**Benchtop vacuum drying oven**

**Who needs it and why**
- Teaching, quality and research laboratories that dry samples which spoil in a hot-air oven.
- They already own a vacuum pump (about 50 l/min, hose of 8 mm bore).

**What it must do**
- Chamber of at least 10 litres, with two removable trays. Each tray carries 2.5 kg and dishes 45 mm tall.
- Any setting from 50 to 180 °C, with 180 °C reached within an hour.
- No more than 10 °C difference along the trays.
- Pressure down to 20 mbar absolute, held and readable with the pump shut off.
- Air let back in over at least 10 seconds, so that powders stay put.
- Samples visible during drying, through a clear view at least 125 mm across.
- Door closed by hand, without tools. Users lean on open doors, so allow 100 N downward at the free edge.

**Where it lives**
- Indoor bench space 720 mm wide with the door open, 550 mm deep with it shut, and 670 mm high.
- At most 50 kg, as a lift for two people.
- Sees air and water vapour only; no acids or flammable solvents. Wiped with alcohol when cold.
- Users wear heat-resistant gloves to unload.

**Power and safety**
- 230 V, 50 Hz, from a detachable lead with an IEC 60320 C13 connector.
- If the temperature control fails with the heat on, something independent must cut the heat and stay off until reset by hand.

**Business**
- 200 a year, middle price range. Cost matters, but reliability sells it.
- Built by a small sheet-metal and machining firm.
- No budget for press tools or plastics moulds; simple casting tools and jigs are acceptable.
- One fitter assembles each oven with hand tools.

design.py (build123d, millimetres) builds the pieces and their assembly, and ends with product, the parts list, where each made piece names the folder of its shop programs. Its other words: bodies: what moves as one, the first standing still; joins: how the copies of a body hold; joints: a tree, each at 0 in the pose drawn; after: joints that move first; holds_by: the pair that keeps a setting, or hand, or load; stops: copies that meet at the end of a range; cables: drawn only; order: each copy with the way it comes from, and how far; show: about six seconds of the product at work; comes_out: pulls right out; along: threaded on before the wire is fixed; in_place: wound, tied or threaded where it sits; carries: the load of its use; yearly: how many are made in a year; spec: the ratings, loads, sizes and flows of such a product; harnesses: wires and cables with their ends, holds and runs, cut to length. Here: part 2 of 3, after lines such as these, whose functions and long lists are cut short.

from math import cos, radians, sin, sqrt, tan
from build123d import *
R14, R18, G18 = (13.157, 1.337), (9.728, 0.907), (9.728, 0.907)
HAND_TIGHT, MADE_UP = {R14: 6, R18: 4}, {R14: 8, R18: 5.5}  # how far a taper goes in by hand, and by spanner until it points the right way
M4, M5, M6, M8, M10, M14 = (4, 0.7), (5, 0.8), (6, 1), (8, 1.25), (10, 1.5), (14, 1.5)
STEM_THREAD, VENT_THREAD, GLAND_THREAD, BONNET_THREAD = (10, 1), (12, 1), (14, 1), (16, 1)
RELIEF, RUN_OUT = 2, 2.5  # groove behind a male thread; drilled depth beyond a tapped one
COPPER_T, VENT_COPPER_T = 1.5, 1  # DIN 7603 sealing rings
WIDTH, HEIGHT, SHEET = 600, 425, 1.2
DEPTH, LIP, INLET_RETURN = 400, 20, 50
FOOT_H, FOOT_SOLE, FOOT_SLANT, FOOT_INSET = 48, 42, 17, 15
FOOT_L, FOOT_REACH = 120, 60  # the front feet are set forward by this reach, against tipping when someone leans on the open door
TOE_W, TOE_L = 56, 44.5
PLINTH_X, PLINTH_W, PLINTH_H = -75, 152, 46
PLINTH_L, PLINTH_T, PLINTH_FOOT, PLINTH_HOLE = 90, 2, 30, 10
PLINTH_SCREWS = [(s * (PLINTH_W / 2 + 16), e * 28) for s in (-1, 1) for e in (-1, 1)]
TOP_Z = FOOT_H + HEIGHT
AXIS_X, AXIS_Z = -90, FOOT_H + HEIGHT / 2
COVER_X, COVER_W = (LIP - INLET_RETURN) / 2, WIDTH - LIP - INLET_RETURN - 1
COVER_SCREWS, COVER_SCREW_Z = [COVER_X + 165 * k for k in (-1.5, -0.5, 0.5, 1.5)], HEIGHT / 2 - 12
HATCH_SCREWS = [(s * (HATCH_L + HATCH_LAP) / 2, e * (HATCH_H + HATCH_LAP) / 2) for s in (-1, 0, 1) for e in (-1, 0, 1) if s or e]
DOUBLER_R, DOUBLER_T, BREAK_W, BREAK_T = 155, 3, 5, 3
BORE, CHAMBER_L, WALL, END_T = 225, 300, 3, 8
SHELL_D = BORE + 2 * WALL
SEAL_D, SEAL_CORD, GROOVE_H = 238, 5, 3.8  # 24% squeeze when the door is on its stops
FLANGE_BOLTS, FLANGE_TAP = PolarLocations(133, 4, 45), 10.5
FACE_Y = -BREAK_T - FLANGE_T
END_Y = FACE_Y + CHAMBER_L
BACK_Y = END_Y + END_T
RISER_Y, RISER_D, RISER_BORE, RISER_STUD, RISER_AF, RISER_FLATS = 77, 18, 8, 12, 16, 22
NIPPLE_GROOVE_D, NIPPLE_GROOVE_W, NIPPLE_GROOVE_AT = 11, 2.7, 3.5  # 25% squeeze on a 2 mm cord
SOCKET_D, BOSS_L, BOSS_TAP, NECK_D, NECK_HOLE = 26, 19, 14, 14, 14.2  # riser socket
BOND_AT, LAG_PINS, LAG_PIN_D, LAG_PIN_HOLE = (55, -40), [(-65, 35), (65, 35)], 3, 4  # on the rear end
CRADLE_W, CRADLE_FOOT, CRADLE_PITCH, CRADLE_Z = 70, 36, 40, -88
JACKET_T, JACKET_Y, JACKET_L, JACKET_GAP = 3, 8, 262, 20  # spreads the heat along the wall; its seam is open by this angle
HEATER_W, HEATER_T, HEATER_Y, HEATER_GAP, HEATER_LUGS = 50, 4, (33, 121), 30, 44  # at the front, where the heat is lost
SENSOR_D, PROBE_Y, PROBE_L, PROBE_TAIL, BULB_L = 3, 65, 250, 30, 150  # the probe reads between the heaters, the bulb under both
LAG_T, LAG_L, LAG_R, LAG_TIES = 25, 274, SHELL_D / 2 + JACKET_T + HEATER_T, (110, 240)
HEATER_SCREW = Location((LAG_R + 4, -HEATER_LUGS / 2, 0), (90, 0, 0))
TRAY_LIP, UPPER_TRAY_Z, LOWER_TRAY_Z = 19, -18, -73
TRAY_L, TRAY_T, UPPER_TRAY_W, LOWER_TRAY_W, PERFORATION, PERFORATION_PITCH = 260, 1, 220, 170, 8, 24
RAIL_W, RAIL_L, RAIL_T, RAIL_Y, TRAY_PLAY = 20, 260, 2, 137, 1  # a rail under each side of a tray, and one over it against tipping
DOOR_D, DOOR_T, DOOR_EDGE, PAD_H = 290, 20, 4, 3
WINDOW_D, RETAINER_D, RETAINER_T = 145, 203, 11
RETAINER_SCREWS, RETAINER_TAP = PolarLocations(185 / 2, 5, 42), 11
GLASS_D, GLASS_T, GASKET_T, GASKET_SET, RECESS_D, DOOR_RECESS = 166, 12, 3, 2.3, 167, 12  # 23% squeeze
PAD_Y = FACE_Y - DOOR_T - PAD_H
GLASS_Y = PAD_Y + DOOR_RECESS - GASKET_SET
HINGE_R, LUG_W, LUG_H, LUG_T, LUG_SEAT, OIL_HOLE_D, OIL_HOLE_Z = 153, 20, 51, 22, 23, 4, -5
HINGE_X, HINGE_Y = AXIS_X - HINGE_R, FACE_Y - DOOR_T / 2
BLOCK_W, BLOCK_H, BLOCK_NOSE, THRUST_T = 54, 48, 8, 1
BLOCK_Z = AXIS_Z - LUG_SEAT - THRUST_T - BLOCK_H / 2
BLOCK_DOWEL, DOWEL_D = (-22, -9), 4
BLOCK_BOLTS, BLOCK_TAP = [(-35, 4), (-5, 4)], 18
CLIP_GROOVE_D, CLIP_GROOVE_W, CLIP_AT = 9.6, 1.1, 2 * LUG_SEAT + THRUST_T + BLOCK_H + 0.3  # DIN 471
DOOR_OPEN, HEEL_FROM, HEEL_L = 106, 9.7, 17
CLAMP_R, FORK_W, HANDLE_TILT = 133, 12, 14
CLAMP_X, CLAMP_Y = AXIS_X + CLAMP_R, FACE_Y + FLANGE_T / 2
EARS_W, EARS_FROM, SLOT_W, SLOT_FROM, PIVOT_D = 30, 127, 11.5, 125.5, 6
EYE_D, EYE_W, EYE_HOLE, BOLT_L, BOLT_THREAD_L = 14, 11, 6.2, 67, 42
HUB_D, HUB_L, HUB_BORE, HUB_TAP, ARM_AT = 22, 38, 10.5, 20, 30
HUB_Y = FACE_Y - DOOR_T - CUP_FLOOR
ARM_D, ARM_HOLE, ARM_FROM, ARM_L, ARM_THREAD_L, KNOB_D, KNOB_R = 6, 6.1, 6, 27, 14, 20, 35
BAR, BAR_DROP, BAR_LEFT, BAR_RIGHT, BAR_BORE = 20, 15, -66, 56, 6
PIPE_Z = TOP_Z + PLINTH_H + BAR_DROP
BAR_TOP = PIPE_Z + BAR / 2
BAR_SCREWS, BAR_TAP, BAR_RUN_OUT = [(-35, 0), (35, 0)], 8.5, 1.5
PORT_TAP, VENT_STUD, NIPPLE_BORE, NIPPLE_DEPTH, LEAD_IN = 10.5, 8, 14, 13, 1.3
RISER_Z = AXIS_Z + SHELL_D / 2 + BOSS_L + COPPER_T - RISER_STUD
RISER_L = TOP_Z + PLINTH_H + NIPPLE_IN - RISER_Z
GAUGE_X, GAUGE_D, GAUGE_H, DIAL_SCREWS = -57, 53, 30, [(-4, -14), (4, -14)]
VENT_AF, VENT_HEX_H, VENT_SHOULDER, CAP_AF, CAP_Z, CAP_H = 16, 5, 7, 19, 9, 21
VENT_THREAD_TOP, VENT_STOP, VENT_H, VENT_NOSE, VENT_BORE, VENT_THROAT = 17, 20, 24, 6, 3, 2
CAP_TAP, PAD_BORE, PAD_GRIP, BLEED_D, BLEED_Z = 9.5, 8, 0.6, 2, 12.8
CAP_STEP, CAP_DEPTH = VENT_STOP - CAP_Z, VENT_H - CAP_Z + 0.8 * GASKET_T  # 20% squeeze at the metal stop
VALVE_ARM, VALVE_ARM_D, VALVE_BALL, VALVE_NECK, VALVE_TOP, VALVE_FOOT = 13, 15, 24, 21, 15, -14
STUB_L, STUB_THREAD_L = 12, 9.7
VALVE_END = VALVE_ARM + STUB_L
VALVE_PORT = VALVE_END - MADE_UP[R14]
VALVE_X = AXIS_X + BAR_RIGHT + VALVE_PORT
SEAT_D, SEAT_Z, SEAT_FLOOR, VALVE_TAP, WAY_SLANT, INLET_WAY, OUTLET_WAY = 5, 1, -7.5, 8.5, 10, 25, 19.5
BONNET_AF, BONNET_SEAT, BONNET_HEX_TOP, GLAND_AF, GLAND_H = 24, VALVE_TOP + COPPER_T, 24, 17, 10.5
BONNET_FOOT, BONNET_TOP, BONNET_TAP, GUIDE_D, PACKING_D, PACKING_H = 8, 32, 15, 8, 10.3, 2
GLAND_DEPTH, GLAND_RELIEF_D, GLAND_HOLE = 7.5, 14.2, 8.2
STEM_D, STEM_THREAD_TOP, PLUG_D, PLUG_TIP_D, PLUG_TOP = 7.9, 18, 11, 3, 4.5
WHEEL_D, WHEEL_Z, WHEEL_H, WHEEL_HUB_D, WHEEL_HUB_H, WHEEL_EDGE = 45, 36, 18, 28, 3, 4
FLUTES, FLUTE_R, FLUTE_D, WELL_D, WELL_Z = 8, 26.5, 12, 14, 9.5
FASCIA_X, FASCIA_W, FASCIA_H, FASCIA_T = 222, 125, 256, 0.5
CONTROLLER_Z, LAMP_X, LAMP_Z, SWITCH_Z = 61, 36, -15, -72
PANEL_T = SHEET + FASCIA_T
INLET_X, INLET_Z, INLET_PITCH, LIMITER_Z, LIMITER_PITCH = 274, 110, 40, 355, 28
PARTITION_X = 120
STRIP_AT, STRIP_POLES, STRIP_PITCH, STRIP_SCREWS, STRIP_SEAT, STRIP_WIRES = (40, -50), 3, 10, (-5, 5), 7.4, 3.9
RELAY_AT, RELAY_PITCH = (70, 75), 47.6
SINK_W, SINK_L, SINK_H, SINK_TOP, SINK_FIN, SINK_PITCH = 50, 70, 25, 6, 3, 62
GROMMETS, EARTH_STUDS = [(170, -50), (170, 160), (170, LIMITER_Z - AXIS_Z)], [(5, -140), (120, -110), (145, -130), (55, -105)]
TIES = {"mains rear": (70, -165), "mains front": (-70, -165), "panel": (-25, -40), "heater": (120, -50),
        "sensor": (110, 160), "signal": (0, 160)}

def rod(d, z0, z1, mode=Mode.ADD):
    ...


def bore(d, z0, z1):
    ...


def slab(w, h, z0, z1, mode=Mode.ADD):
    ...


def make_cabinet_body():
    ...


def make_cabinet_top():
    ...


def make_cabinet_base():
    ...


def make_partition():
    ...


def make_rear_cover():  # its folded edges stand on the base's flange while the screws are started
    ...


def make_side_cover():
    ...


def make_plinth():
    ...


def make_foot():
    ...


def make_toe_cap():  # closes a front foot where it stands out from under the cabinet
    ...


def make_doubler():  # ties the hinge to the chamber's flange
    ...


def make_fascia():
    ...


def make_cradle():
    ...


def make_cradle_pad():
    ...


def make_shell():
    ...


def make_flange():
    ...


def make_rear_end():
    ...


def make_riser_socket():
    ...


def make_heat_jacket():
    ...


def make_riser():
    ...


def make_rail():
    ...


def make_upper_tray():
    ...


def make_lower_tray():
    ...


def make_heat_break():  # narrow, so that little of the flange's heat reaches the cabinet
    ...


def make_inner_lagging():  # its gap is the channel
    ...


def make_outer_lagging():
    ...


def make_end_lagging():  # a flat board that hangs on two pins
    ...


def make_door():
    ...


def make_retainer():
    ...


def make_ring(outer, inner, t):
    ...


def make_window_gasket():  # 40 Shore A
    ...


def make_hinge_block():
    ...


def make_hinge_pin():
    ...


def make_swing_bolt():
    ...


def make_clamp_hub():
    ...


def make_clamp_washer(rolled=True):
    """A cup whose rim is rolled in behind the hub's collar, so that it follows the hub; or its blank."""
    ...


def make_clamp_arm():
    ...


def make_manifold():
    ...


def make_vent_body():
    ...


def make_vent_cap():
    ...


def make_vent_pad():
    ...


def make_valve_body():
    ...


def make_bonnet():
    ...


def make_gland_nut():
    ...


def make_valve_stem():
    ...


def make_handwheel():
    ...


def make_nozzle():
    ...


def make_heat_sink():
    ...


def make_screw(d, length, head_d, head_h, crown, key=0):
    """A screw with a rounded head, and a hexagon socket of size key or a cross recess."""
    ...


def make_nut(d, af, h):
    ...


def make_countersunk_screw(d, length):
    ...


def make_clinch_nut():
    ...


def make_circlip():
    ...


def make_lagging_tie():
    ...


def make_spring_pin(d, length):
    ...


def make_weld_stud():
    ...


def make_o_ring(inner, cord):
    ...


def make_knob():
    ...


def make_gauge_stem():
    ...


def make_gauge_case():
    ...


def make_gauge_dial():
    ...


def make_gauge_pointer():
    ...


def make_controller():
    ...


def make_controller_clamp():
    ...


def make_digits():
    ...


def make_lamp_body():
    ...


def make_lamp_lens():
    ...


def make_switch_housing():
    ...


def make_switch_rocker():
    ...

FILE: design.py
def make_inlet():
    with BuildPart() as inlet:
        slab(31, 36, 0, 3)
        slab(27.1, 31.6, -24, 0)
        fillet(inlet.edges().filter_by(Axis.Z), 2)
        with BuildSketch():
            SlotCenterToCenter(INLET_PITCH, 10)
        extrude(amount=3)
        with Locations((0, 0, 3)), GridLocations(INLET_PITCH, 0, 2, 1):
            CounterSinkHole(3.4 / 2, 6.72 / 2, 4, counter_sink_angle=90)
        with BuildSketch(Plane.XY.offset(3)):
            Polygon((-12.3, -3.3), (12.3, -3.3), (12.3, 8.3), (7.3, 13.3), (-7.3, 13.3), (-12.3, 8.3), align=None)
        extrude(amount=-16.5, mode=Mode.SUBTRACT)
        with Locations((-7, 3), (7, 3), (0, 7)):
            slab(2, 4, -14, 1.5)
            slab(0.8, 6.3, -32, -24)
        with Locations((0, -10.2)):  # fuse drawer
            slab(24, 8, 1.5, 3, Mode.SUBTRACT)
            slab(23, 7, 1.5, 3)
    return inlet.part


def make_relay():
    with BuildPart() as relay:
        slab(45, 60, 0, 23)
        fillet(relay.edges().filter_by(Axis.Z), 2)
        with GridLocations(0, RELAY_PITCH, 1, 2):
            bore(4.5, 0, 3)
            slab(10, 13, 3, 23, Mode.SUBTRACT)
        with GridLocations(25.4, 49, 2, 2):  # terminals
            slab(11, 12, 15, 23, Mode.SUBTRACT)
    return relay.part


def make_terminal_strip():
    with BuildPart() as strip:
        slab(STRIP_POLES * STRIP_PITCH - 3, 5.6, 0, 2.5)
        with GridLocations(STRIP_PITCH, 0, STRIP_POLES, 1):
            slab(STRIP_PITCH - 1, 19, 0, STRIP_SEAT)
            with Locations(Location((0, 0, STRIP_WIRES), (90, 0, 0))):
                bore(3.5, -10, 10)
        with GridLocations(STRIP_PITCH, 9.6, STRIP_POLES, 2):
            rod(6.9, STRIP_SEAT, 15.5)
            bore(5.3, 14, 15.5)
        with Locations([(u, 0) for u in STRIP_SCREWS]):
            bore(3.2, 0, STRIP_SEAT)
    return strip.part


def make_grommet():
    with BuildPart() as grommet:
        rod(21, 0, 2)
        rod(21, -3.5, -1.5)
        fillet(grommet.edges().filter_by(GeomType.CIRCLE), 0.8)
        rod(16, -1.5, 0)
        bore(12, -3.5, 2)
    return grommet.part


def make_band_heater():
    with BuildPart() as band:
        rod(2 * LAG_R, -HEATER_W / 2, HEATER_W / 2)
        with Locations((LAG_R + 2, 0)):
            Box(16, HEATER_LUGS, HEATER_W - 4)  # clamp lugs
            Box(40, HEATER_GAP, HEATER_W, mode=Mode.SUBTRACT)
        with Locations(HEATER_SCREW):
            bore(5.5, -HEATER_LUGS / 2, 0)
            bore(M5[0], -HEATER_LUGS, 0)
        with Locations((LAG_R - 4, 33)):
            Box(20, 16, 24)  # lead cap
        bore(SHELL_D + 2 * JACKET_T, -HEATER_W, HEATER_W)
    return band.part


def make_limiter():
    with BuildPart() as limiter:
        slab(36, 44, -30, 0)
        fillet(limiter.edges().filter_by(Axis.Z), 3)
        rod(8, 0, 7)  # reset button
        with GridLocations(0, LIMITER_PITCH, 1, 2):
            bore(M4[0], -7, 0)
            slab(6.3, 0.8, -38, -30)
    return limiter.part


def make_sensor(length, tail=0):
    """A plain sheath, from its tip: the limiter's bulb or, with a tail, the probe."""
    with BuildPart() as sensor:
        rod(SENSOR_D, 0, length)
        fillet(sensor.edges().sort_by(Axis.Z)[0], 1)
        if tail:
            rod(5, length, length + tail)
    return sensor.part


# ---- Places

def front(y, u=0, v=0, turn=0):
    """On the chamber's axis, or u right and v above it, with z toward the user."""
    return Location((AXIS_X + u, y, AXIS_Z + v), (90, 0, turn))


def rear(y, u=0, v=0):
    return front(y, u, v) * Rot(0, 180, 0)


def panel(u, v, h=0):
    return Location((FASCIA_X + u, -FASCIA_T - h, AXIS_Z + v), (90, 0, 0))


def bay(at, u=0, v=0, h=0):
    return Plane.YZ.location * Pos(DEPTH / 2 + at[0] + u, AXIS_Z + at[1] + v, PARTITION_X + h)


def pipe(z, x=0):
    return Pos(AXIS_X + x, RISER_Y, z)


def valve(z=0):
    return Pos(VALVE_X, RISER_Y, PIPE_Z + z)


def dial(h):
    return pipe(BAR_TOP + GAUGE_H, GAUGE_X) * Rot(90, 0, 0) * Pos(0, 0, h)


def hatch(u=0, v=0, h=0):
    return bay((u, v), h=WIDTH / 2 - PARTITION_X + h)


def seam(side, y):
    """On the shell, against one edge of the jacket's seam."""
    return rear(y) * Rot(0, 0, side * JACKET_GAP / 2) * Pos(side * SENSOR_D / 2, (SHELL_D + SENSOR_D) / 2 - 0.01)


def rail_place(side, z):
    wall = sqrt((BORE / 2) ** 2 - max(-z, z + RAIL_T) ** 2)
    return Pos(AXIS_X + side * (wall - RAIL_W / 2), RAIL_Y, AXIS_Z + z)


def xyz(place):
    return [round(c, 2) for c in place.position]


def copies(name, last, first=1):
    return [f"{name}-{k}" for k in range(first, last + 1)]


def put(names, way, travel):
    return {"put": names if isinstance(names, list) else [names], "from": way, "travel": travel}


def made(name, material, finish, **more):
    threads = [screws_at(*thread) for thread in THREADS.get(name, [])]
    return {name: {"folder": name.lower().replace(" ", "_"), "material": material, "finish": finish, "threads": threads, **more}}


def bought(name, what, material, finish, grams, **more):
    return {name: {"bought": what, "material": material, "finish": finish, "grams": grams, **more}}


def screws_at(male, thread, z0, z1, place=Location()):
    return {"male": male, "d": thread[0], "pitch": thread[1], "from": xyz(place * Pos(0, 0, z0)), "to": xyz(place * Pos(0, 0, z1))}


def copper_ring(name, size, grams):
    return bought(name, f"flat sealing ring DIN 7603 {size}, copper", "copper, annealed", "copper", grams)


def terminals(on, by, out, pins):
    middle = sum((p.position for p in pins.values()), Vector()) / len(pins)
    return {"on": on, "by": by, "out": out, "at": xyz(Pos(middle)), "pins": {name: xyz(p) for name, p in pins.items()}}


def strip_side(side):
    return terminals("Terminal strip-1", "ferrule", [0, side, 0], {str(n): bay(STRIP_AT, side * 9.5, (2 - n) * STRIP_PITCH, STRIP_WIRES) for n in (1, 2, 3)})


def switch_tabs(v):
    return terminals("Mains switch-1", "spade 6.3", BACK, {"L": panel(-5.5, SWITCH_Z + v, -26), "N": panel(5.5, SWITCH_Z + v, -26)})


def lamp_screws(k, u):
    return terminals(f"Lamp-{k}", "ferrule", BACK, {"L": panel(u - 5, LAMP_Z, -31), "N": panel(u + 5, LAMP_Z, -31)})


def controller_screws(side, rows):
    return terminals("Controller-1", "ferrule", BACK, {str(n): panel(side * 41.2, CONTROLLER_Z + (5.5 - n) * 7.6, -75) for n in rows})


def relay_screws(end):
    pins = {name: bay(RELAY_AT, u, end * 24.5, SINK_H + 15) for name, u in (("1", -12.7), ("2", 12.7))}
    return {**terminals("Relay-1", "fork", [0, 0, end], pins), "row": RIGHT}


def earth_ring(k, out, row):
    return {"on": f"Earth stud-{k}", "by": "ring M5", "at": xyz(EARTHS[k - 1] * Pos(0, 0, 2)), "out": out, "row": row}


def heater_leads(k, way):
    return terminals(f"Band heater-{k}", "lead", BACK, {name: HEATERS[k - 1] * Pos(LAG_R + 2, v, way * 12) for name, v in (("H", 31), ("N", 35))})


def tie(name, h):
    return {name: {"tie": "Partition-1", "at": xyz(bay(TIES[name], h=h)), "along": BACK}}


UP, DOWN, LEFT, RIGHT, FORE, BACK = [0, 0, 1], [0, 0, -1], [-1, 0, 0], [1, 0, 0], [0, -1, 0], [0, 1, 0]
HEATERS = [front(y, turn=90) * Rot(flip, 0, 0) for y, flip in zip(HEATER_Y, (180, 0))]
EARTHS = [*map(bay, EARTH_STUDS), rear(BACK_Y, *BOND_AT), front(DEPTH - SHEET, PARTITION_X + 90 - AXIS_X, -40), hatch(*EARTH_STUDS[3]) * Rot(0, 180, 0)]
INLET = rear(DEPTH, INLET_X - AXIS_X, INLET_Z - AXIS_Z) * Rot(0, 0, 90)
LIMITER = rear(DEPTH - SHEET, INLET_X - AXIS_X, LIMITER_Z - AXIS_Z)
PROBE, BULB = seam(-1, PROBE_Y), seam(1, JACKET_Y)

if __name__ == "__main__":
    foot, rail, end_lagging, gasket, arm = make_foot(), make_rail(), make_end_lagging(), make_window_gasket(), make_clamp_arm()
    heater, knob, lamp, lens, digits, grommet = make_band_heater(), make_knob(), make_lamp_body(), make_lamp_lens(), make_digits(), make_grommet()
    stud, nut, washer, tapping_screw = make_weld_stud(), make_nut(5, 8, 4.7), make_ring(10, 5.3, 1), make_screw(4.2, 9.5, 8, 3.5, 1.5)
    sides, lamps = (-1, 1), [panel(-LAMP_X, LAMP_Z), panel(LAMP_X, LAMP_Z)]
    feet = [Pos(s * (WIDTH / 2 - FOOT_INSET - FOOT_SOLE / 2), DEPTH / 2 + e * (DEPTH / 2 - FOOT_INSET - FOOT_L / 2) - FOOT_REACH * (e < 0)) * Rot(0, 0, 90 - 90 * s) for e in sides for s in sides]
    arms = [front(HUB_Y - ARM_AT, CLAMP_R, 0, -HANDLE_TILT) * Rot(90 * s, 0, 0) for s in sides]
    cradle_studs = [rear(BACK_Y, s * CRADLE_PITCH / 2, CRADLE_Z) for s in sides]
    cradle_screws = [Pos(AXIS_X + s * CRADLE_PITCH / 2, BACK_Y + BREAK_T + CRADLE_FOOT / 2, FOOT_H) for s in sides]
    cradle_seats = [p * Pos(0, 0, BREAK_T + SHEET) for p in cradle_studs] + [p * Pos(0, 0, 2 * SHEET) for p in cradle_screws]
    block, clinch_nut, cover_screw = Pos(HINGE_X, 0, BLOCK_Z), make_clinch_nut(), make_screw(4, 8, 7.6, 2.2, 1.9, 2.5)
    hinge_pin = Location((HINGE_X, HINGE_Y, AXIS_Z + LUG_SEAT), (0, 180, 0))
    covers = [rear(DEPTH - SHEET, x - AXIS_X, s * COVER_SCREW_Z) for s in sides for x in COVER_SCREWS] + [hatch(*at) for at in HATCH_SCREWS]
    plinth_screws = [Pos(PLINTH_X + u, RISER_Y + v, TOP_Z) for u, v in PLINTH_SCREWS]
    bar_screws = [pipe(TOP_Z + PLINTH_H - PLINTH_T, x) * Rot(180, 0, 0) for x, _ in BAR_SCREWS]
    assembly = Compound(children=[
        Pos(0, 0, AXIS_Z) * make_cabinet_body(),  # Cabinet body-1
        Pos(0, DEPTH / 2, FOOT_H) * make_cabinet_base(),  # Cabinet base-1
        Location((0, DEPTH / 2, TOP_Z), (180, 0, 0)) * make_cabinet_top(),  # Cabinet top-1
        bay((0, 0)) * make_partition(),  # Partition-1
        front(SHEET + DOUBLER_T) * make_doubler(),  # Doubler-1
        Location((PLINTH_X, RISER_Y, TOP_Z + PLINTH_H), (180, 0, 0)) * make_plinth(),  # Plinth-1
        *[p * foot for p in feet],  # Foot
        *[Pos(s * (WIDTH / 2 - FOOT_INSET - TOE_W / 2), FOOT_INSET - FOOT_REACH + TOE_L / 2, FOOT_H) * make_toe_cap() for s in sides],  # Toe cap
        front(DEPTH, COVER_X - AXIS_X) * make_rear_cover(),  # Rear cover-1
        hatch() * make_side_cover(),  # Side cover-1
        *[p * Location((0, 0, -SHEET), (180, 0, 0)) * clinch_nut for p in covers + plinth_screws],  # Clinch nut
        *[p * Pos(0, 0, SHEET) * cover_screw for p in covers],  # Cover screw
        *[p * Pos(0, 0, PLINTH_T) * make_ring(16, 4.3, 1.2) for p in plinth_screws],  # Plinth washer
        *[p * Pos(0, 0, PLINTH_T + 1.2) * cover_screw for p in plinth_screws],  # Plinth screw
        front(END_Y) * make_shell(),  # Shell-1
        front(-BREAK_T) * make_flange(),  # Flange-1
        front(BACK_Y) * make_rear_end(),  # Rear end-1
        pipe(AXIS_Z + SHELL_D / 2) * make_riser_socket(),  # Riser socket-1
        *[rail_place(s, z + up) * rail for up in (-RAIL_T, TRAY_LIP + TRAY_PLAY) for z in (UPPER_TRAY_Z, LOWER_TRAY_Z) for s in sides],  # Rail
        Pos(AXIS_X, END_Y - TRAY_L / 2, AXIS_Z + UPPER_TRAY_Z) * make_upper_tray(),  # Upper tray-1
        Pos(AXIS_X, END_Y - TRAY_L / 2, AXIS_Z + LOWER_TRAY_Z) * make_lower_tray(),  # Lower tray-1
        front(FACE_Y + GROOVE_H - SEAL_CORD / 2) * make_o_ring(SEAL_D - SEAL_CORD, SEAL_CORD),  # Door seal-1
        front(0) * make_heat_break(),  # Heat break-1
        *[rear(SHEET + DOUBLER_T) * p * make_screw(6, 16, 10, 6, 0.6, 5) for p in FLANGE_BOLTS],  # Flange screw
        front(JACKET_Y + JACKET_L) * make_heat_jacket(),  # Heat jacket-1
        *[p * heater for p in HEATERS],  # Band heater
        *[p * HEATER_SCREW * make_screw(5, 45, 8.5, 5, 0.5, 4) for p in HEATERS],  # Heater screw
        front(BACK_Y) * make_inner_lagging(),  # Inner lagging-1
        front(BACK_Y) * make_outer_lagging(),  # Outer lagging-1
        *[front(BACK_Y + k * LAG_T) * end_lagging for k in (1, 2)],  # End lagging
        *[front(y) * make_lagging_tie() for y in LAG_TIES],  # Lagging tie
        *[rear(BACK_Y, *at) * make_ring(LAG_PIN_D, 0, 2 * LAG_T + 5) for at in LAG_PINS],  # Lagging pin
        *[rear(BACK_Y + 2 * LAG_T, *at) * make_ring(30, LAG_PIN_D, 0.4) for at in LAG_PINS],  # Lagging clip
        rear(BACK_Y, 0, CRADLE_Z) * make_cradle_pad(),  # Cradle pad-1
        Location((AXIS_X, BACK_Y + BREAK_T, FOOT_H + SHEET), (0, 0, -90)) * make_cradle(),  # Cradle-1
        *[p * stud for p in cradle_studs],  # Cradle stud
        *[p * Rot(180, 0, 0) * make_screw(5, 12, 9.5, 2.75, 2.4, 3) for p in cradle_screws],  # Cradle screw
        *[p * washer for p in cradle_seats],  # Cradle washer
        *[p * Pos(0, 0, 1) * nut for p in cradle_seats],  # Cradle nut
        PROBE * make_sensor(PROBE_L, PROBE_TAIL),  # Probe-1
        BULB * make_sensor(BULB_L),  # Limiter bulb-1
        front(FACE_Y) * make_door(),  # Door-1
        *[front(y + (GASKET_T - GASKET_SET) / 2) * gasket for y in (GLASS_Y + GASKET_SET, GLASS_Y - GLASS_T)],  # Window gasket
        front(GLASS_Y) * make_ring(GLASS_D, 0, GLASS_T),  # Window-1
        front(PAD_Y) * make_retainer(),  # Retainer-1
        *[front(PAD_Y - RETAINER_T) * p * make_screw(5, 20, 9.5, 2.75, 2.4, 3) for p in RETAINER_SCREWS],  # Retainer screw
        block * make_hinge_block(),  # Hinge block-1
        *[block * Location((x, SHEET + DOUBLER_T, z), (-90, 0, 0)) * make_screw(8, 20, 13, 8, 0.8, 6) for x, z in BLOCK_BOLTS],  # Block screw
        block * Location((BLOCK_DOWEL[0], HINGE_Y - BLOCK_NOSE, BLOCK_DOWEL[1]), (90, 0, 0)) * make_spring_pin(DOWEL_D, 45),  # Block dowel-1
        block * Pos(0, HINGE_Y, BLOCK_H / 2) * make_ring(16, 10.1, THRUST_T),  # Thrust washer-1
        hinge_pin * make_hinge_pin(),  # Hinge pin-1
        hinge_pin * Pos(0, 0, CLIP_AT) * make_circlip(),  # Circlip-1
        Pos(CLAMP_X, CLAMP_Y, AXIS_Z + EARS_W / 2) * make_spring_pin(PIVOT_D, EARS_W),  # Clamp pin-1
        front(CLAMP_Y, CLAMP_R) * make_swing_bolt(),  # Swing bolt-1
        front(FACE_Y - DOOR_T, CLAMP_R) * make_clamp_washer(),  # Clamp washer-1
        front(HUB_Y, CLAMP_R, 0, -HANDLE_TILT) * make_clamp_hub(),  # Clamp hub-1
        *[p * Pos(0, 0, ARM_FROM) * arm for p in arms],  # Clamp arm
        *[p * Pos(0, 0, KNOB_R) * knob for p in arms],  # Knob
        pipe(RISER_Z) * make_riser(),  # Riser-1
        pipe(RISER_Z + RISER_STUD - COPPER_T) * make_ring(18, 14.2, COPPER_T),  # Riser washer-1
        pipe(RISER_Z + RISER_L - NIPPLE_GROOVE_AT) * make_o_ring(NIPPLE_GROOVE_D, 2),  # Riser seal-1
        pipe(PIPE_Z) * make_manifold(),  # Manifold-1
        *[p * washer for p in bar_screws],  # Manifold washer
        *[p * Pos(0, 0, 1) * make_screw(5, 10, 8.5, 5, 0.5, 4) for p in bar_screws],  # Manifold screw
        pipe(BAR_TOP, GAUGE_X) * make_gauge_stem(),  # Gauge stem-1
        dial(0) * make_gauge_case(),  # Gauge case-1
        dial(13) * make_gauge_dial(),  # Gauge dial-1
        dial(13.7) * Rot(0, 0, -5) * make_gauge_pointer(),  # Gauge pointer-1
        dial(16) * make_ring(GAUGE_D - 8, 0, 1),  # Gauge glass-1
        pipe(BAR_TOP) * make_ring(14, 10.2, VENT_COPPER_T),  # Vent washer-1
        pipe(BAR_TOP) * make_vent_body(),  # Vent body-1
        pipe(BAR_TOP + CAP_Z) * make_vent_cap(),  # Vent cap-1
        pipe(BAR_TOP + CAP_Z + CAP_DEPTH - GASKET_T) * make_vent_pad(),  # Vent pad-1
        valve() * make_valve_body(),  # Valve body-1
        valve(VALVE_TOP) * make_ring(20, 16.2, COPPER_T),  # Bonnet washer-1
        valve() * make_bonnet(),  # Bonnet-1
        valve() * make_valve_stem(),  # Valve stem-1
        valve(BONNET_TOP - PACKING_H / 2) * make_o_ring(7.5, 1.5),  # Stem seal-1
        valve(BONNET_TOP - GLAND_DEPTH) * make_gland_nut(),  # Gland nut-1
        valve(WHEEL_Z) * make_handwheel(),  # Handwheel-1
        valve(WHEEL_Z + WELL_Z) * make_ring(9, 4.3, 0.8),  # Wheel washer-1
        valve(WHEEL_Z + WELL_Z + 0.8) * make_screw(4, 8, 8, 3.1, 1.5),  # Wheel screw-1
        valve() * Location((VALVE_PORT, 0, 0), (0, 90, 0)) * make_nozzle(),  # Nozzle-1
        panel(0, 0, -FASCIA_T) * make_fascia(),  # Fascia-1
        panel(0, CONTROLLER_Z) * make_controller(),  # Controller-1
        panel(0, CONTROLLER_Z) * make_controller_clamp(),  # Controller clamp-1
        panel(0, CONTROLLER_Z + 25, 7.4) * digits,  # Reading digits-1
        panel(0, CONTROLLER_Z + 3, 7.4) * digits,  # Set point digits-1
        *[p * lamp for p in lamps],  # Lamp
        *[p * Pos(0, 0, -PANEL_T - 4) * make_ring(20, 16, 4) for p in lamps],  # Lamp nut
        lamps[0] * lens,  # Red lens-1
        lamps[1] * lens,  # Amber lens-1
        panel(0, SWITCH_Z) * make_switch_housing(),  # Mains switch-1
        panel(0, SWITCH_Z) * Rot(8, 0, 0) * make_switch_rocker(),  # Rocker-1
        INLET * make_inlet(),  # Mains inlet-1
        *[INLET * Pos(s * INLET_PITCH / 2, 0, 3) * make_countersunk_screw(3, 10) for s in sides],  # Inlet screw
        *[INLET * Location((s * INLET_PITCH / 2, 0, -SHEET), (180, 0, 0)) * make_nut(3, 5.5, 4) for s in sides],  # Inlet nut
        LIMITER * make_limiter(),  # Limiter-1
        *[LIMITER * Pos(0, s * LIMITER_PITCH / 2, SHEET) * make_screw(4, 6, 8, 3.1, 1.5) for s in sides],  # Limiter screw
        bay(RELAY_AT) * make_heat_sink(),  # Heat sink-1
        *[bay(RELAY_AT, s * SINK_PITCH / 2, 0, SINK_FIN) * tapping_screw for s in sides],  # Sink screw
        bay(RELAY_AT, h=SINK_H) * make_relay(),  # Relay-1
        *[bay(RELAY_AT, 0, s * RELAY_PITCH / 2, SINK_H + 3) * make_screw(4, 10, 8, 3.1, 1.5) for s in sides],  # Relay screw
        bay(STRIP_AT) * Rot(0, 0, 90) * make_terminal_strip(),  # Terminal strip-1
        *[bay(STRIP_AT, 0, v, STRIP_SEAT) * make_screw(2.9, 13, 5.5, 2.4, 1) for v in STRIP_SCREWS],  # Strip screw
        *[bay(at) * grommet for at in GROMMETS],  # Grommet
        *[p * stud for p in EARTHS],  # Earth stud
        *[p * Pos(0, 0, 1) * washer for p in EARTHS],  # Earth washer
        *[p * Pos(0, 0, 2.8) * nut for p in EARTHS],  # Earth nut
    ])

GREY, TEAL = "#d8d9e0 paint", "#00a59b paint"
STEEL, STAINLESS, BRASS = "steel DC01", "stainless steel 304", "brass C360"
WOOL = "glass wool blanket 25 thick, 64 kg/m3, for 450 C, a length from the roll"
GAUGE = "Bourdon vacuum gauge 53, -1 to 0 bar, R1/8 below"
CONTROLLER = "panel temperature controller 96 x 96, 230 V 5 W, Pt100 input, 12 V output for SSR"
LAMP = "signal lamp 16 mm, LED, 230 V AC, screw terminals"
CUT_OUT = "capillary safety thermostat (thermal cut-out), 230 C, hand reset, 16 A, bulb 3 x 150"
SWITCH = "mains rocker switch with a wide bezel, snap-in, 2-pole, 16 A, 230 V"
HANDLE_OPEN, BOLT_OPEN, VENT_OPEN, GAUGE_ZERO = 1080, 83, 720, -40
HANDLE_OFF = 360 * (BOLT_L + HUB_Y - CLAMP_Y) / M10[1]
VENT_OFF = 360 * (VENT_H - CAP_Z) / VENT_THREAD[1]
VALVE_OPEN = 360 * (BONNET_FOOT - PLUG_TOP) / STEM_THREAD[1]
VOLTS, WATTS = 230, 750
AMPS = round(WATTS / VOLTS, 1)
UNCLAMPED = {"handle": HANDLE_OPEN, "swing": BOLT_OPEN}
IN_CHAMBER = [AXIS_X, RISER_Y, AXIS_Z + 60]
PAST_RETURN = [[0, 320, 0], [25, 0, 0], [0, 120, 0]]
THROUGH_HATCH = [[0, 100, 0], [150, 0, 0]]
BEHIND_RETURN = [[0, -40, 0], [-60, 0, 0], [0, 110, 0]]
BY_RISER = [(85, 28, 174), (50, 3, 175), (52, 3, 145), (56, 24, 135)]  # the front heater's leads leave the lagging by the riser's slit
ALONG_CHANNEL = [(360, 20, 125), (330, -30, 134), (190, -33, 134)]
OFF_BASE = [[0, 0, 30], [0, 120, 0]]
BASE_NUTS, TOP_NUTS, HATCH_NUTS, PLINTH_NUTS = [copies("Clinch nut", last, first) for first, last in ((1, 4), (5, 8), (9, 16), (17, 20))]
END_STUDS = ["Earth stud-5", *copies("Cradle stud", 2), *copies("Lagging pin", 2)]

# Threads by which made pieces screw together
THREADS = {
    "Riser socket": [(False, M14, BOSS_L, BOSS_L - BOSS_TAP)],
    "Riser": [(True, M14, 0, RISER_STUD - RELIEF)],
    "Manifold": [(False, G18, 0, BAR / 2), (False, R14, BAR_RIGHT, BAR_RIGHT - PORT_TAP, Rot(0, 90, 0))],
    "Vent body": [(True, G18, VENT_COPPER_T - RELIEF, -VENT_STUD), (True, VENT_THREAD, VENT_SHOULDER + RELIEF, VENT_THREAD_TOP)],
    "Vent cap": [(False, VENT_THREAD, 0, CAP_TAP)],
    "Valve body": [(False, BONNET_THREAD, VALVE_TOP, VALVE_TOP - VALVE_TAP),
                   *[(True, R14, VALVE_END - STUB_THREAD_L, VALVE_END, Rot(0, turn, 0)) for turn in (-90, 90)]],
    "Bonnet": [(True, BONNET_THREAD, BONNET_SEAT - RELIEF, BONNET_FOOT), (True, GLAND_THREAD, BONNET_HEX_TOP + RELIEF, BONNET_TOP),
               (False, STEM_THREAD, BONNET_FOOT, BONNET_FOOT + BONNET_TAP)],
    "Gland nut": [(False, GLAND_THREAD, 0, GLAND_DEPTH - RELIEF)],
    "Valve stem": [(True, STEM_THREAD, PLUG_TOP + RELIEF, STEM_THREAD_TOP)],
    "Nozzle": [(False, R14, 0, PORT_TAP)],
    "Swing bolt": [(True, M10, BOLT_L - BOLT_THREAD_L, BOLT_L)],
    "Clamp hub": [(False, M10, 0, HUB_TAP)],
}

product = {
    "name": "Benchtop vacuum drying oven",
    "yearly": 200,
    "pieces": {
        **made("Cabinet body", STEEL, GREY), **made("Cabinet base", STEEL, GREY), **made("Cabinet top", STEEL, GREY),
        **made("Partition", STEEL, GREY), **made("Doubler", "structural steel S355", GREY), **made("Plinth", STEEL, GREY),
        **made("Foot", STEEL, GREY), **made("Toe cap", STEEL, GREY), **made("Rear cover", STEEL, GREY), **made("Side cover", STEEL, GREY), **made("Cradle", STAINLESS, "stainless"),
        **made("Shell", STAINLESS, "stainless"), **made("Flange", STAINLESS, "stainless"), **made("Rear end", STAINLESS, "stainless"),
        **made("Riser socket", STAINLESS, "stainless"), **made("Riser", STAINLESS, "stainless"), **made("Heat jacket", "aluminium 1050-H14", "aluminium"),
        **made("Rail", STAINLESS, "stainless"), **made("Upper tray", STAINLESS, "stainless"), **made("Lower tray", STAINLESS, "stainless"),
        **made("Heat break", "mica sheet", "grey mica"), **made("Cradle pad", "mica sheet", "grey mica"),
        **made("End lagging", "ceramic fibre board", "#e6dcae felt"),
        **made("Door", "aluminium A356", TEAL), **made("Retainer", "aluminium 6061-T6", TEAL),
        **made("Window gasket", "silicone", "black rubber"), **made("Clamp washer", STAINLESS, "stainless", set=True),
        **made("Hinge block", "mild steel S235", "black paint"), **made("Hinge pin", "alloy steel 42CrMo4", "blackened steel"),
        **made("Swing bolt", STAINLESS, "stainless"), **made("Clamp hub", BRASS, "nickel"), **made("Clamp arm", "structural steel S355", "nickel"),
        **made("Manifold", BRASS, "nickel"), **made("Vent body", BRASS, "nickel"), **made("Vent cap", BRASS, "nickel"),
        **made("Vent pad", "silicone", "black rubber"), **made("Valve body", "brass CC754S", "brass"), **made("Bonnet", BRASS, "brass"),
        **made("Gland nut", BRASS, "brass"), **made("Valve stem", "stainless steel 303", "stainless"), **made("Nozzle", BRASS, "brass"),
        **made("Handwheel", "acetal (POM)", "#dc1c28 plastic"), **made("Fascia", "PET", "#a2d4f4 plastic"),
        **made("Heat sink", "aluminium 6063-T6", "aluminium"),
        "Cover screw": {"bought": "ISO7380 M4x8"}, "Plinth screw": {"bought": "ISO7380 M4x8"}, "Clinch nut": {"bought": "CLINCH M4"},
        "Sink screw": {"bought": "TAPPING 4.2x9.5"}, "Strip screw": {"bought": "TAPPING 2.9x13"},
        "Heater screw": {"bought": "ISO4762 M5x45", "finish": "stainless"}, "Flange screw": {"bought": "ISO4762 M6x16", "finish": "stainless"},
        "Block screw": {"bought": "ISO4762 M8x20"}, "Manifold screw": {"bought": "ISO4762 M5x10"},
        "Retainer screw": {"bought": "ISO7380 M5x20", "finish": "stainless"}, "Cradle screw": {"bought": "ISO7380 M5x12"},
        "Limiter screw": {"bought": "ISO7045 M4x6"}, "Wheel screw": {"bought": "ISO7045 M4x8"}, "Relay screw": {"bought": "ISO7045 M4x10"},
        "Cradle nut": {"bought": "ISO4032 M5"}, "Earth nut": {"bought": "ISO4032 M5"},
        "Inlet screw": {"bought": "ISO10642 M3x10"}, "Inlet nut": {"bought": "ISO10511 M3"},
        "Cradle washer": {"bought": "ISO7089 M5"}, "Wheel washer": {"bought": "ISO7089 M4"}, "Manifold washer": {"bought": "ISO7089 M5"},
        "Door seal": {"bought": "ORING 233x5", "material": "silicone", "finish": "red rubber"},  # 50 Shore A
        "Stem seal": {"bought": "ORING 7.5x1.5", "material": "rubber FKM"}, "Riser seal": {"bought": "ORING 11x2", "material": "rubber FKM"},
        **copper_ring("Vent washer", "10 x 14 x 1", 0.6), **copper_ring("Riser washer", "14 x 18 x 1.5", 1.3), **copper_ring("Bonnet washer", "16 x 20 x 1.5", 1.4),
        **bought("Plinth washer", "large or penny washer M4, 16 x 1.2, zinc steel", "mild steel", "zinc steel", 1.8),
        **bought("Circlip", "shaft circlip DIN 471 10 x 1, groove 9.6 x 1.1", "spring steel", "blackened spring steel", 0.4, flexible=True),
        **bought("Inner lagging", WOOL, "glass wool", "#e6dcae felt", 330), **bought("Outer lagging", WOOL, "glass wool", "#e6dcae felt", 440),
        **bought("Lagging tie", "stainless steel cable tie with ball lock, 4.6 x 1200", STAINLESS, "stainless", 12),
        **bought("Lagging pin", "insulation weld pin 3 x 55, A2", STAINLESS, "stainless", 3),
        **bought("Lagging clip", "self-locking push-on clip 30 for a 3 mm insulation pin, A2", STAINLESS, "stainless", 2),
        **bought("Block dowel", "slotted spring pin 4 x 45, heavy duty", "spring steel", "oiled spring steel", 2.7),
        **bought("Clamp pin", "slotted spring pin ISO 8752 6 x 30, heavy duty, 26.04 kN", "spring steel", "oiled spring steel", 4),
        **bought("Cradle stud", "weld stud M5 x 12, ISO 13918 PT, A2", STAINLESS, "stainless", 2, threads=[screws_at(True, M5, 2, 12)]),
        **bought("Earth stud", "weld stud M5 x 12, ISO 13918 PT, A2", STAINLESS, "stainless", 2, threads=[screws_at(True, M5, 2, 12)]),
        **bought("Earth washer", "toothed lock washer M5, DIN 6798 A", "spring steel", "zinc steel", 0.3),
        **bought("Thrust washer", "thrust washer 10 x 16 x 1, bronze", "phosphor bronze", "bronze", 1),
        **bought("Window", "toughened glass disc 166 x 12, edge ground", "glass", "clear", 650),
        **bought("Knob", "ball knob 20 with neck, M6", "phenolic plastic", "polished black plastic", 6, threads=[screws_at(False, M6, -15, -1)]),
        **bought("Gauge stem", GAUGE, "brass", "brass", 9, threads=[{**screws_at(True, R18, 1, -MADE_UP[R18]), "taper": "1:16"}]),
        **bought("Gauge case", GAUGE, "mild steel S235", "black paint", 60),
        **bought("Gauge dial", GAUGE, "aluminium", "white paint", 2),
        **bought("Gauge pointer", GAUGE, "aluminium", "black paint", 0.2),
        **bought("Gauge glass", GAUGE, "acrylic", "clear", 2),
        **bought("Controller", CONTROLLER, "abs", "black plastic", 300),
        **bought("Controller clamp", "push-on mounting clip for a 96 x 96 instrument", "abs", "grey plastic", 12),
        **bought("Reading digits", CONTROLLER, "acrylic", "red, lit", 0.4),
        **bought("Set point digits", CONTROLLER, "acrylic", "green, lit", 0.4),
        **bought("Lamp", LAMP, "pa6", "black plastic", 7, threads=[screws_at(True, (16, 1), 0, -23)]),
        **bought("Lamp nut", LAMP, "pa6", "black plastic", 1, threads=[screws_at(False, (16, 1), 0, 4)]),
        **bought("Red lens", LAMP, "pc", "red, lit", 2),
        **bought("Amber lens", LAMP, "pc", "orange, lit", 2),
        **bought("Mains switch", SWITCH, "pa66", "black plastic", 12),
        **bought("Rocker", SWITCH, "pc", "red plastic", 4),
        **bought("Mains inlet", "IEC appliance inlet C14, 10 A, with fuse 5 A, screwed, 6.3 mm tabs", "pa6", "black plastic", 18),
        **bought("Relay", "solid state relay, zero crossing, 25 A at 230 V, 3 to 32 V DC input", "potted, on an aluminium base", "white plastic", 103),
        **bought("Terminal strip", "terminal strip, 3 poles, 4 mm2, 450 V, 32 A", "pa6", "white plastic", 12),
        **bought("Grommet", "rubber grommet for a 16 mm hole, 16 x 12, 1.5 mm panel", "rubber", "black rubber", 1.4),
        **bought("Band heater", "band heater mica, 237 x 50, gap 30, 375 W, 230 V, with leads", "stainless steel sheath, mica", "stainless", 500,
                 threads=[screws_at(False, M5, -(HEATER_LUGS + HEATER_GAP) / 2, -HEATER_LUGS, HEATER_SCREW)]),
        **bought("Limiter", CUT_OUT, "phenolic plastic", "white plastic", 65,
                 threads=[screws_at(False, M4, 0, -6, Pos(0, s * LIMITER_PITCH / 2)) for s in (-1, 1)]),
        **bought("Limiter bulb", CUT_OUT, "stainless steel", "stainless", 7),
        **bought("Probe", "temperature probe Pt100, mineral-insulated sheath 3 x 250, cable, 400 C", "stainless steel", "stainless", 20),
    },
    "bodies": {
        "cabinet": ["Cabinet body-1"],
        "door": ["Door-1", "Window-1", *copies("Window gasket", 2), "Retainer-1", *copies("Retainer screw", 5), "Hinge pin-1", "Circlip-1"],
        "bolt": ["Swing bolt-1"],
        "handle": ["Clamp hub-1", "Clamp washer-1", *copies("Clamp arm", 2), *copies("Knob", 2)],
        "upper tray": ["Upper tray-1"],
        "lower tray": ["Lower tray-1"],
        "stem": ["Valve stem-1", "Handwheel-1", "Wheel washer-1", "Wheel screw-1"],
        "vent cap": ["Vent cap-1", "Vent pad-1"],
        "pointer": ["Gauge pointer-1"],
        "rocker": ["Rocker-1"],
    },
    "joins": [
        # cabinet: laps are spot welded, feet TIG welded, studs shot on; all but the threads is coated afterwards
        *[[name, "Cabinet body-1", "weld"] for name in ("Cabinet base-1", "Cabinet top-1", "Doubler-1")],
        *[[name, "Cabinet base-1", "weld"] for name in ("Partition-1", *copies("Foot", 4))], ["Partition-1", "Cabinet top-1", "weld"],
        *[[f"Toe cap-{k}", f"Foot-{k}", "weld"] for k in (1, 2)],
        *[[name, "Partition-1", "weld"] for name in copies("Earth stud", 4)], ["Earth stud-6", "Rear cover-1", "weld"], ["Earth stud-7", "Side cover-1", "weld"],
        *[[name, f"Cabinet {sheet}-1", "press"] for sheet, names in (("base", BASE_NUTS), ("top", TOP_NUTS + PLINTH_NUTS), ("body", HATCH_NUTS)) for name in names],
        # chamber: TIG
        *[[name, "Shell-1", "weld"] for name in ("Flange-1", "Rear end-1", "Riser socket-1", *copies("Rail", 8))],
        *[[name, "Rear end-1", "weld"] for name in END_STUDS],
        *[[name, "Clamp hub-1", "solder"] for name in copies("Clamp arm", 2)],
        ["Clamp pin-1", "Flange-1", "press"], ["Block dowel-1", "Hinge block-1", "press"], ["Vent pad-1", "Vent cap-1", "press"],
        ["Door seal-1", "Flange-1", "press"],  # thumbed in past the dovetail's lips
        ["Controller clamp-1", "Controller-1", "clamp"],  # its pawls catch in teeth on the case
        ["Gauge glass-1", "Gauge case-1", "press"],  # held under the bought gauge's bezel
        *[[f"{name} digits-1", "Controller-1", "glue"] for name in ("Reading", "Set point")],  # on the bought controller's board, behind its window
        ["Red lens-1", "Lamp-1", "glue"], ["Amber lens-1", "Lamp-2", "glue"],  # they come fixed to the bought lamps
        # the heaters' screws draw the jacket and both sensors down onto the shell
        *[[name, "Heat jacket-1", "clamp"] for name in (*copies("Band heater", 2), "Shell-1")],
        ["Band heater-2", "Probe-1", "clamp"], ["Band heater-1", "Limiter bulb-1", "clamp"],
        *[[name, "Outer lagging-1", "tie"] for name in copies("Lagging tie", 2)],
        *[[f"Lagging clip-{k}", f"Lagging pin-{k}", "clamp"] for k in (1, 2)],
        ["Fascia-1", "Cabinet body-1", "glue"], ["Mains switch-1", "Cabinet body-1", "snap"], ["Circlip-1", "Hinge pin-1", "snap"],
    ],

    "joints": [
        {"name": "swing", "type": "hinge", "on": "cabinet", "moves": "bolt", "at": [CLAMP_X, CLAMP_Y, AXIS_Z], "axis": UP,
         "range": [0, BOLT_OPEN], "after": {"handle": HANDLE_OPEN}},
        {"name": "handle", "type": "screw", "on": "bolt", "moves": "handle", "at": [CLAMP_X, HUB_Y, AXIS_Z], "axis": FORE,
         "pitch": M10[1], "range": [0, HANDLE_OFF], "comes_out": True},
        {"name": "door", "type": "hinge", "on": "cabinet", "moves": "door", "at": [HINGE_X, HINGE_Y, BLOCK_Z], "axis": DOWN,
         "range": [0, DOOR_OPEN], "after": UNCLAMPED},  # the door also floats on the pin, and the chamber must be vented first
        *[{"name": name, "type": "slide", "on": "cabinet", "moves": name, "at": [AXIS_X, END_Y - TRAY_L / 2, AXIS_Z + z], "axis": FORE,
           "range": [0, CHAMBER_L], "after": {**UNCLAMPED, "door": DOOR_OPEN}, "comes_out": True}
          for name, z in (("upper tray", UPPER_TRAY_Z), ("lower tray", LOWER_TRAY_Z))],
        {"name": "valve", "type": "screw", "on": "cabinet", "moves": "stem", "at": xyz(valve(VALVE_TOP)), "axis": UP,
         "pitch": STEM_THREAD[1], "range": [0, VALVE_OPEN]},
        {"name": "vent", "type": "screw", "on": "cabinet", "moves": "vent cap", "at": xyz(pipe(BAR_TOP + CAP_Z)), "axis": UP,
         "pitch": VENT_THREAD[1], "range": [0, VENT_OFF], "comes_out": True},
        {"name": "gauge", "type": "hinge", "on": "cabinet", "moves": "pointer", "at": xyz(dial(14)), "axis": FORE,
         "range": [GAUGE_ZERO, GAUGE_ZERO + 270], "holds_by": "load"},
        {"name": "mains", "type": "hinge", "on": "cabinet", "moves": "rocker", "at": xyz(panel(0, SWITCH_Z)), "axis": LEFT, "range": [0, 16]},
    ],
    "stops": [
        {"joint": "door", "at": 0, "between": ["Door-1", "Flange-1"]},
        {"joint": "door", "at": DOOR_OPEN, "between": ["Door-1", "Hinge block-1"]},
        {"joint": "handle", "at": 0, "between": ["Clamp washer-1", "Door-1"]},
        {"joint": "vent", "at": 0, "between": ["Vent cap-1", "Vent body-1"]},
        {"joint": "valve", "at": 0, "between": ["Valve stem-1", "Valve body-1"]},
        {"joint": "valve", "at": VALVE_OPEN, "between": ["Valve stem-1", "Bonnet-1"]},
        {"joint": "upper tray", "at": 0, "between": ["Upper tray-1", "Rear end-1"]},
        {"joint": "lower tray", "at": 0, "between": ["Lower tray-1", "Rear end-1"]},
    ],
    "order": [  # the earth nuts go on for good once their wires are laid
        {"put": ["Cabinet body-1"]}, put(HATCH_NUTS, LEFT, 20), {"put": ["Doubler-1"], "path": PAST_RETURN},
        {"group": "base", "steps": [{"put": ["Cabinet base-1"]}, put(BASE_NUTS, FORE, 20)]},
        {"group": "top", "steps": [{"put": ["Cabinet top-1"]}, put(TOP_NUTS, FORE, 20), put(PLINTH_NUTS, DOWN, 30)]},
        {"group": "partition", "steps": [{"put": ["Partition-1"]}, put(copies("Earth stud", 4), RIGHT, 20)]},
        put("@base", DOWN, 40), put("@partition", UP, 440), put("@top", UP, 40), put(copies("Foot", 4), DOWN, 20), put(copies("Toe cap", 2), UP, 20),
        {"group": "hinge", "steps": [{"put": ["Hinge block-1"]}, put("Block dowel-1", BACK, 50)]},
        put("@hinge", FORE, 100), {"put": copies("Block screw", 2), "path": PAST_RETURN},
        {"put": ["Cradle-1"], "path": OFF_BASE}, put(copies("Cradle screw", 2), DOWN, 70),
        *[{"put": copies(name, 4, 3), "path": OFF_BASE} for name in ("Cradle washer", "Cradle nut")],
        {"group": "chamber", "steps": [
            {"put": ["Shell-1"]}, put("Riser socket-1", UP, 20), put(copies("Rail", 8), FORE, 300), put("Flange-1", FORE, 30),
            put("Rear end-1", BACK, 30), put(END_STUDS, BACK, 30),
            put("Swing bolt-1", RIGHT, 30), put("Clamp pin-1", UP, 180), put("Heat break-1", BACK, 360), put("Heat jacket-1", BACK, 360),
            put("Band heater-1", BACK, 360), put("Band heater-2", BACK, 360), put("Probe-1", BACK, 300),
            put("Heater screw-1", LEFT, 160), put("Heater screw-2", RIGHT, 160), put("Cradle pad-1", BACK, 70)]},
        put("@chamber", FORE, 400), put(copies("Flange screw", 4), BACK, 420),
        put(copies("Cradle washer", 2), BACK, 130), put(copies("Cradle nut", 2), BACK, 130),
        put("Riser washer-1", BACK, 350), put("Riser-1", UP, 100), put("Riser seal-1", UP, 20),
        {"group": "relay", "steps": [{"put": ["Heat sink-1"]}, put("Relay-1", RIGHT, 20), put(copies("Relay screw", 2), RIGHT, 40)]},
        *[put(names, RIGHT, 200) for names in ("@relay", copies("Sink screw", 2), "Terminal strip-1", copies("Strip screw", 2),
                                               copies("Earth washer", 4), copies("Earth nut", 4))],
        {"put": copies("Grommet", 3), "path": [[65, 0, 0], [0, 60, 0]]},
        put("Fascia-1", FORE, 100), put(["Controller-1", "Reading digits-1", "Set point digits-1"], FORE, 180),
        {"put": ["Controller clamp-1"], "path": THROUGH_HATCH},
        put(["Lamp-1", "Red lens-1"], FORE, 130), put(["Lamp-2", "Amber lens-1"], FORE, 130), {"put": copies("Lamp nut", 2), "path": THROUGH_HATCH},
        put(["Mains switch-1", "Rocker-1"], FORE, 120), put("Mains inlet-1", BACK, 50), put(copies("Inlet screw", 2), BACK, 20),
        *[{"put": names, "path": BEHIND_RETURN} for names in (copies("Inlet nut", 2), ["Limiter-1"])], put(copies("Limiter screw", 2), BACK, 20),
        put("Limiter bulb-1", BACK, 400),  # led through its grommet and slid along the seam; the heaters' screws are then drawn tight
        *[{"put": [f"{layer} lagging-1"], "in_place": "wound"} for layer in ("Inner", "Outer")], {"put": copies("Lagging tie", 2), "in_place": "tied"},
        *[put(names, BACK, 130) for names in ("Earth washer-5", "Earth nut-5", "End lagging-1", "End lagging-2", copies("Lagging clip", 2))],
        {"group": "bonnet", "steps": [
            {"put": ["Bonnet-1"]}, put("Valve stem-1", DOWN, 50), put("Stem seal-1", UP, 30), put("Gland nut-1", UP, 30),
            put("Handwheel-1", UP, 20), put("Wheel washer-1", UP, 20), put("Wheel screw-1", UP, 30)]},
        {"group": "vent", "steps": [{"put": ["Vent cap-1"]}, put("Vent pad-1", DOWN, 30)]},
        {"group": "manifold", "steps": [
            {"put": ["Manifold-1"]}, put("Valve body-1", RIGHT, 20), put("Nozzle-1", RIGHT, 20), put("Bonnet washer-1", UP, 20), put("@bonnet", UP, 30),
            put("Vent washer-1", UP, 70), put("Vent body-1", UP, 70), put("@vent", UP, 60),
            put(["Gauge stem-1", "Gauge case-1", "Gauge dial-1", "Gauge pointer-1", "Gauge glass-1"], UP, 70),
            put("Plinth-1", DOWN, 20), put(copies("Manifold washer", 2), DOWN, 60), put(copies("Manifold screw", 2), DOWN, 60)]},
        put("@manifold", UP, 70), put(copies("Plinth washer", 4), UP, 140), put(copies("Plinth screw", 4), UP, 140),
        put("Door seal-1", FORE, 80), put("Lower tray-1", FORE, 380), put("Upper tray-1", FORE, 380),
        {"group": "door", "steps": [
            {"put": ["Door-1"]}, put("Window gasket-1", FORE, 30), put("Window-1", FORE, 30), put("Window gasket-2", FORE, 30),
            put("Retainer-1", FORE, 30), put(copies("Retainer screw", 5), FORE, 30)]},
        put("Thrust washer-1", FORE, 70), put("@door", FORE, 80), put("Hinge pin-1", UP, 430), put("Circlip-1", DOWN, 200),
        {"group": "handle", "steps": [
            {"put": ["Clamp hub-1"]},
            *[put(f"{name}-{k}", [s * sin(radians(HANDLE_TILT)), 0, s * cos(radians(HANDLE_TILT))], 30)
              for name in ("Clamp arm", "Knob") for k, s in ((1, 1), (2, -1))], put("Clamp washer-1", BACK, 20)]},
        put("@handle", FORE, 50),
        *[{"group": cover, "steps": [{"put": [f"{cover}-1"]}, *[put(f"Earth {name}-{k}", way, 20) for name in ("stud", "washer", "nut")]]}
          for cover, k, way in (("Rear cover", 6, FORE), ("Side cover", 7, LEFT))],
        put("@Rear cover", BACK, 30), put(copies("Cover screw", 8), BACK, 20), put("@Side cover", RIGHT, 30), put(copies("Cover screw", 16, 9), RIGHT, 20),
    ],
    "show": [
        {"move": {"vent": VENT_OPEN, "gauge": GAUGE_ZERO}, "seconds": 0.4},
        {"move": {"handle": HANDLE_OPEN}, "seconds": 0.5}, {"move": {"swing": BOLT_OPEN}, "seconds": 0.3},
        {"move": {"door": DOOR_OPEN}, "seconds": 0.8}, {"move": {"upper tray": 170, "lower tray": 190}, "seconds": 0.5},
        {"move": {"upper tray": 0, "lower tray": 0}, "seconds": 0.4}, {"move": {"door": 0}, "seconds": 0.7},
        {"move": {"swing": 0}, "seconds": 0.3}, {"move": {"handle": 0, "vent": 0}, "seconds": 0.5},
        {"move": {"valve": VALVE_OPEN, "gauge": GAUGE_ZERO + 265}, "seconds": 0.9}, {"move": {"mains": 16}, "seconds": 0.2}, {"light": True, "seconds": 1},
    ],
    "cables": [
        {"d": 1.5, "finish": "copper", "through": [["cabinet", xyz(BULB * Pos(0, 0, BULB_L)), BACK], ["cabinet", xyz(seam(1, BACK_Y + 2 * LAG_T)), BACK],
                                                   ["cabinet", xyz(bay(GROMMETS[2], h=-130)), RIGHT], ["cabinet", xyz(bay(GROMMETS[2])), RIGHT],
                                                   ["cabinet", xyz(LIMITER * Pos(18, 0, -20)), RIGHT]]},
    ],
    "harnesses": [  # two wires at one screw share a twin ferrule, or lie as two forks
        {"name": "Mains", "after": "Lagging clip-1",
         "ends": {"inlet": terminals("Mains inlet-1", "spade 6.3", FORE, {"L": INLET * Pos(7, 3, -32), "N": INLET * Pos(-7, 3, -32), "E": INLET * Pos(0, 7, -32)}),
                  "switch": switch_tabs(-7), "earth": earth_ring(1, BACK, RIGHT)},
         "holds": {**tie("mains rear", 4.5), **tie("mains front", 4.5)},
         "runs": [["inlet", 205, "mains rear", 145, "mains front", 185, "switch"], ["earth", 66, "mains rear"]],
         "wires": [["L", "inlet.L", "switch.L", "1 mm2 brown", AMPS], ["N", "inlet.N", "switch.N", "1 mm2 blue", AMPS],
                   ["PE", "inlet.E", "earth.1", "1 mm2 green-yellow"]]},
        {"name": "Panel", "after": "Lagging clip-1",  # the strip's poles are switched live, neutral and the heaters' feed
         "ends": {"strip": strip_side(-1), "switch": switch_tabs(7), "controller": controller_screws(1, (9, 10)),
                  "red": lamp_screws(1, -LAMP_X), "amber": lamp_screws(2, LAMP_X)},
         "holds": tie("panel", 4.5),
         "runs": [["strip", 53, "panel", 185, "switch"], {"via": ["panel", 210, "controller"], "cover": "ties"}, ["panel", 190, "red"], ["panel", 215, "amber"]],
         "wires": [["L1", "switch.L", "strip.1", "1 mm2 brown", AMPS], ["N1", "switch.N", "strip.2", "1 mm2 blue", AMPS],
                   ["L1", "strip.1", "controller.9", "0.75 mm2 brown", 0.05], ["N1", "strip.2", "controller.10", "0.75 mm2 blue", 0.07],
                   ["L1", "controller.9", "red.L", "0.5 mm2 brown", 0.02], ["N1", "controller.10", "red.N", "0.5 mm2 blue", 0.04],
                   ["HEAT", "strip.3", "amber.L", "0.5 mm2 black", 0.02], ["N1", "red.N", "amber.N", "0.5 mm2 blue", 0.02]]},
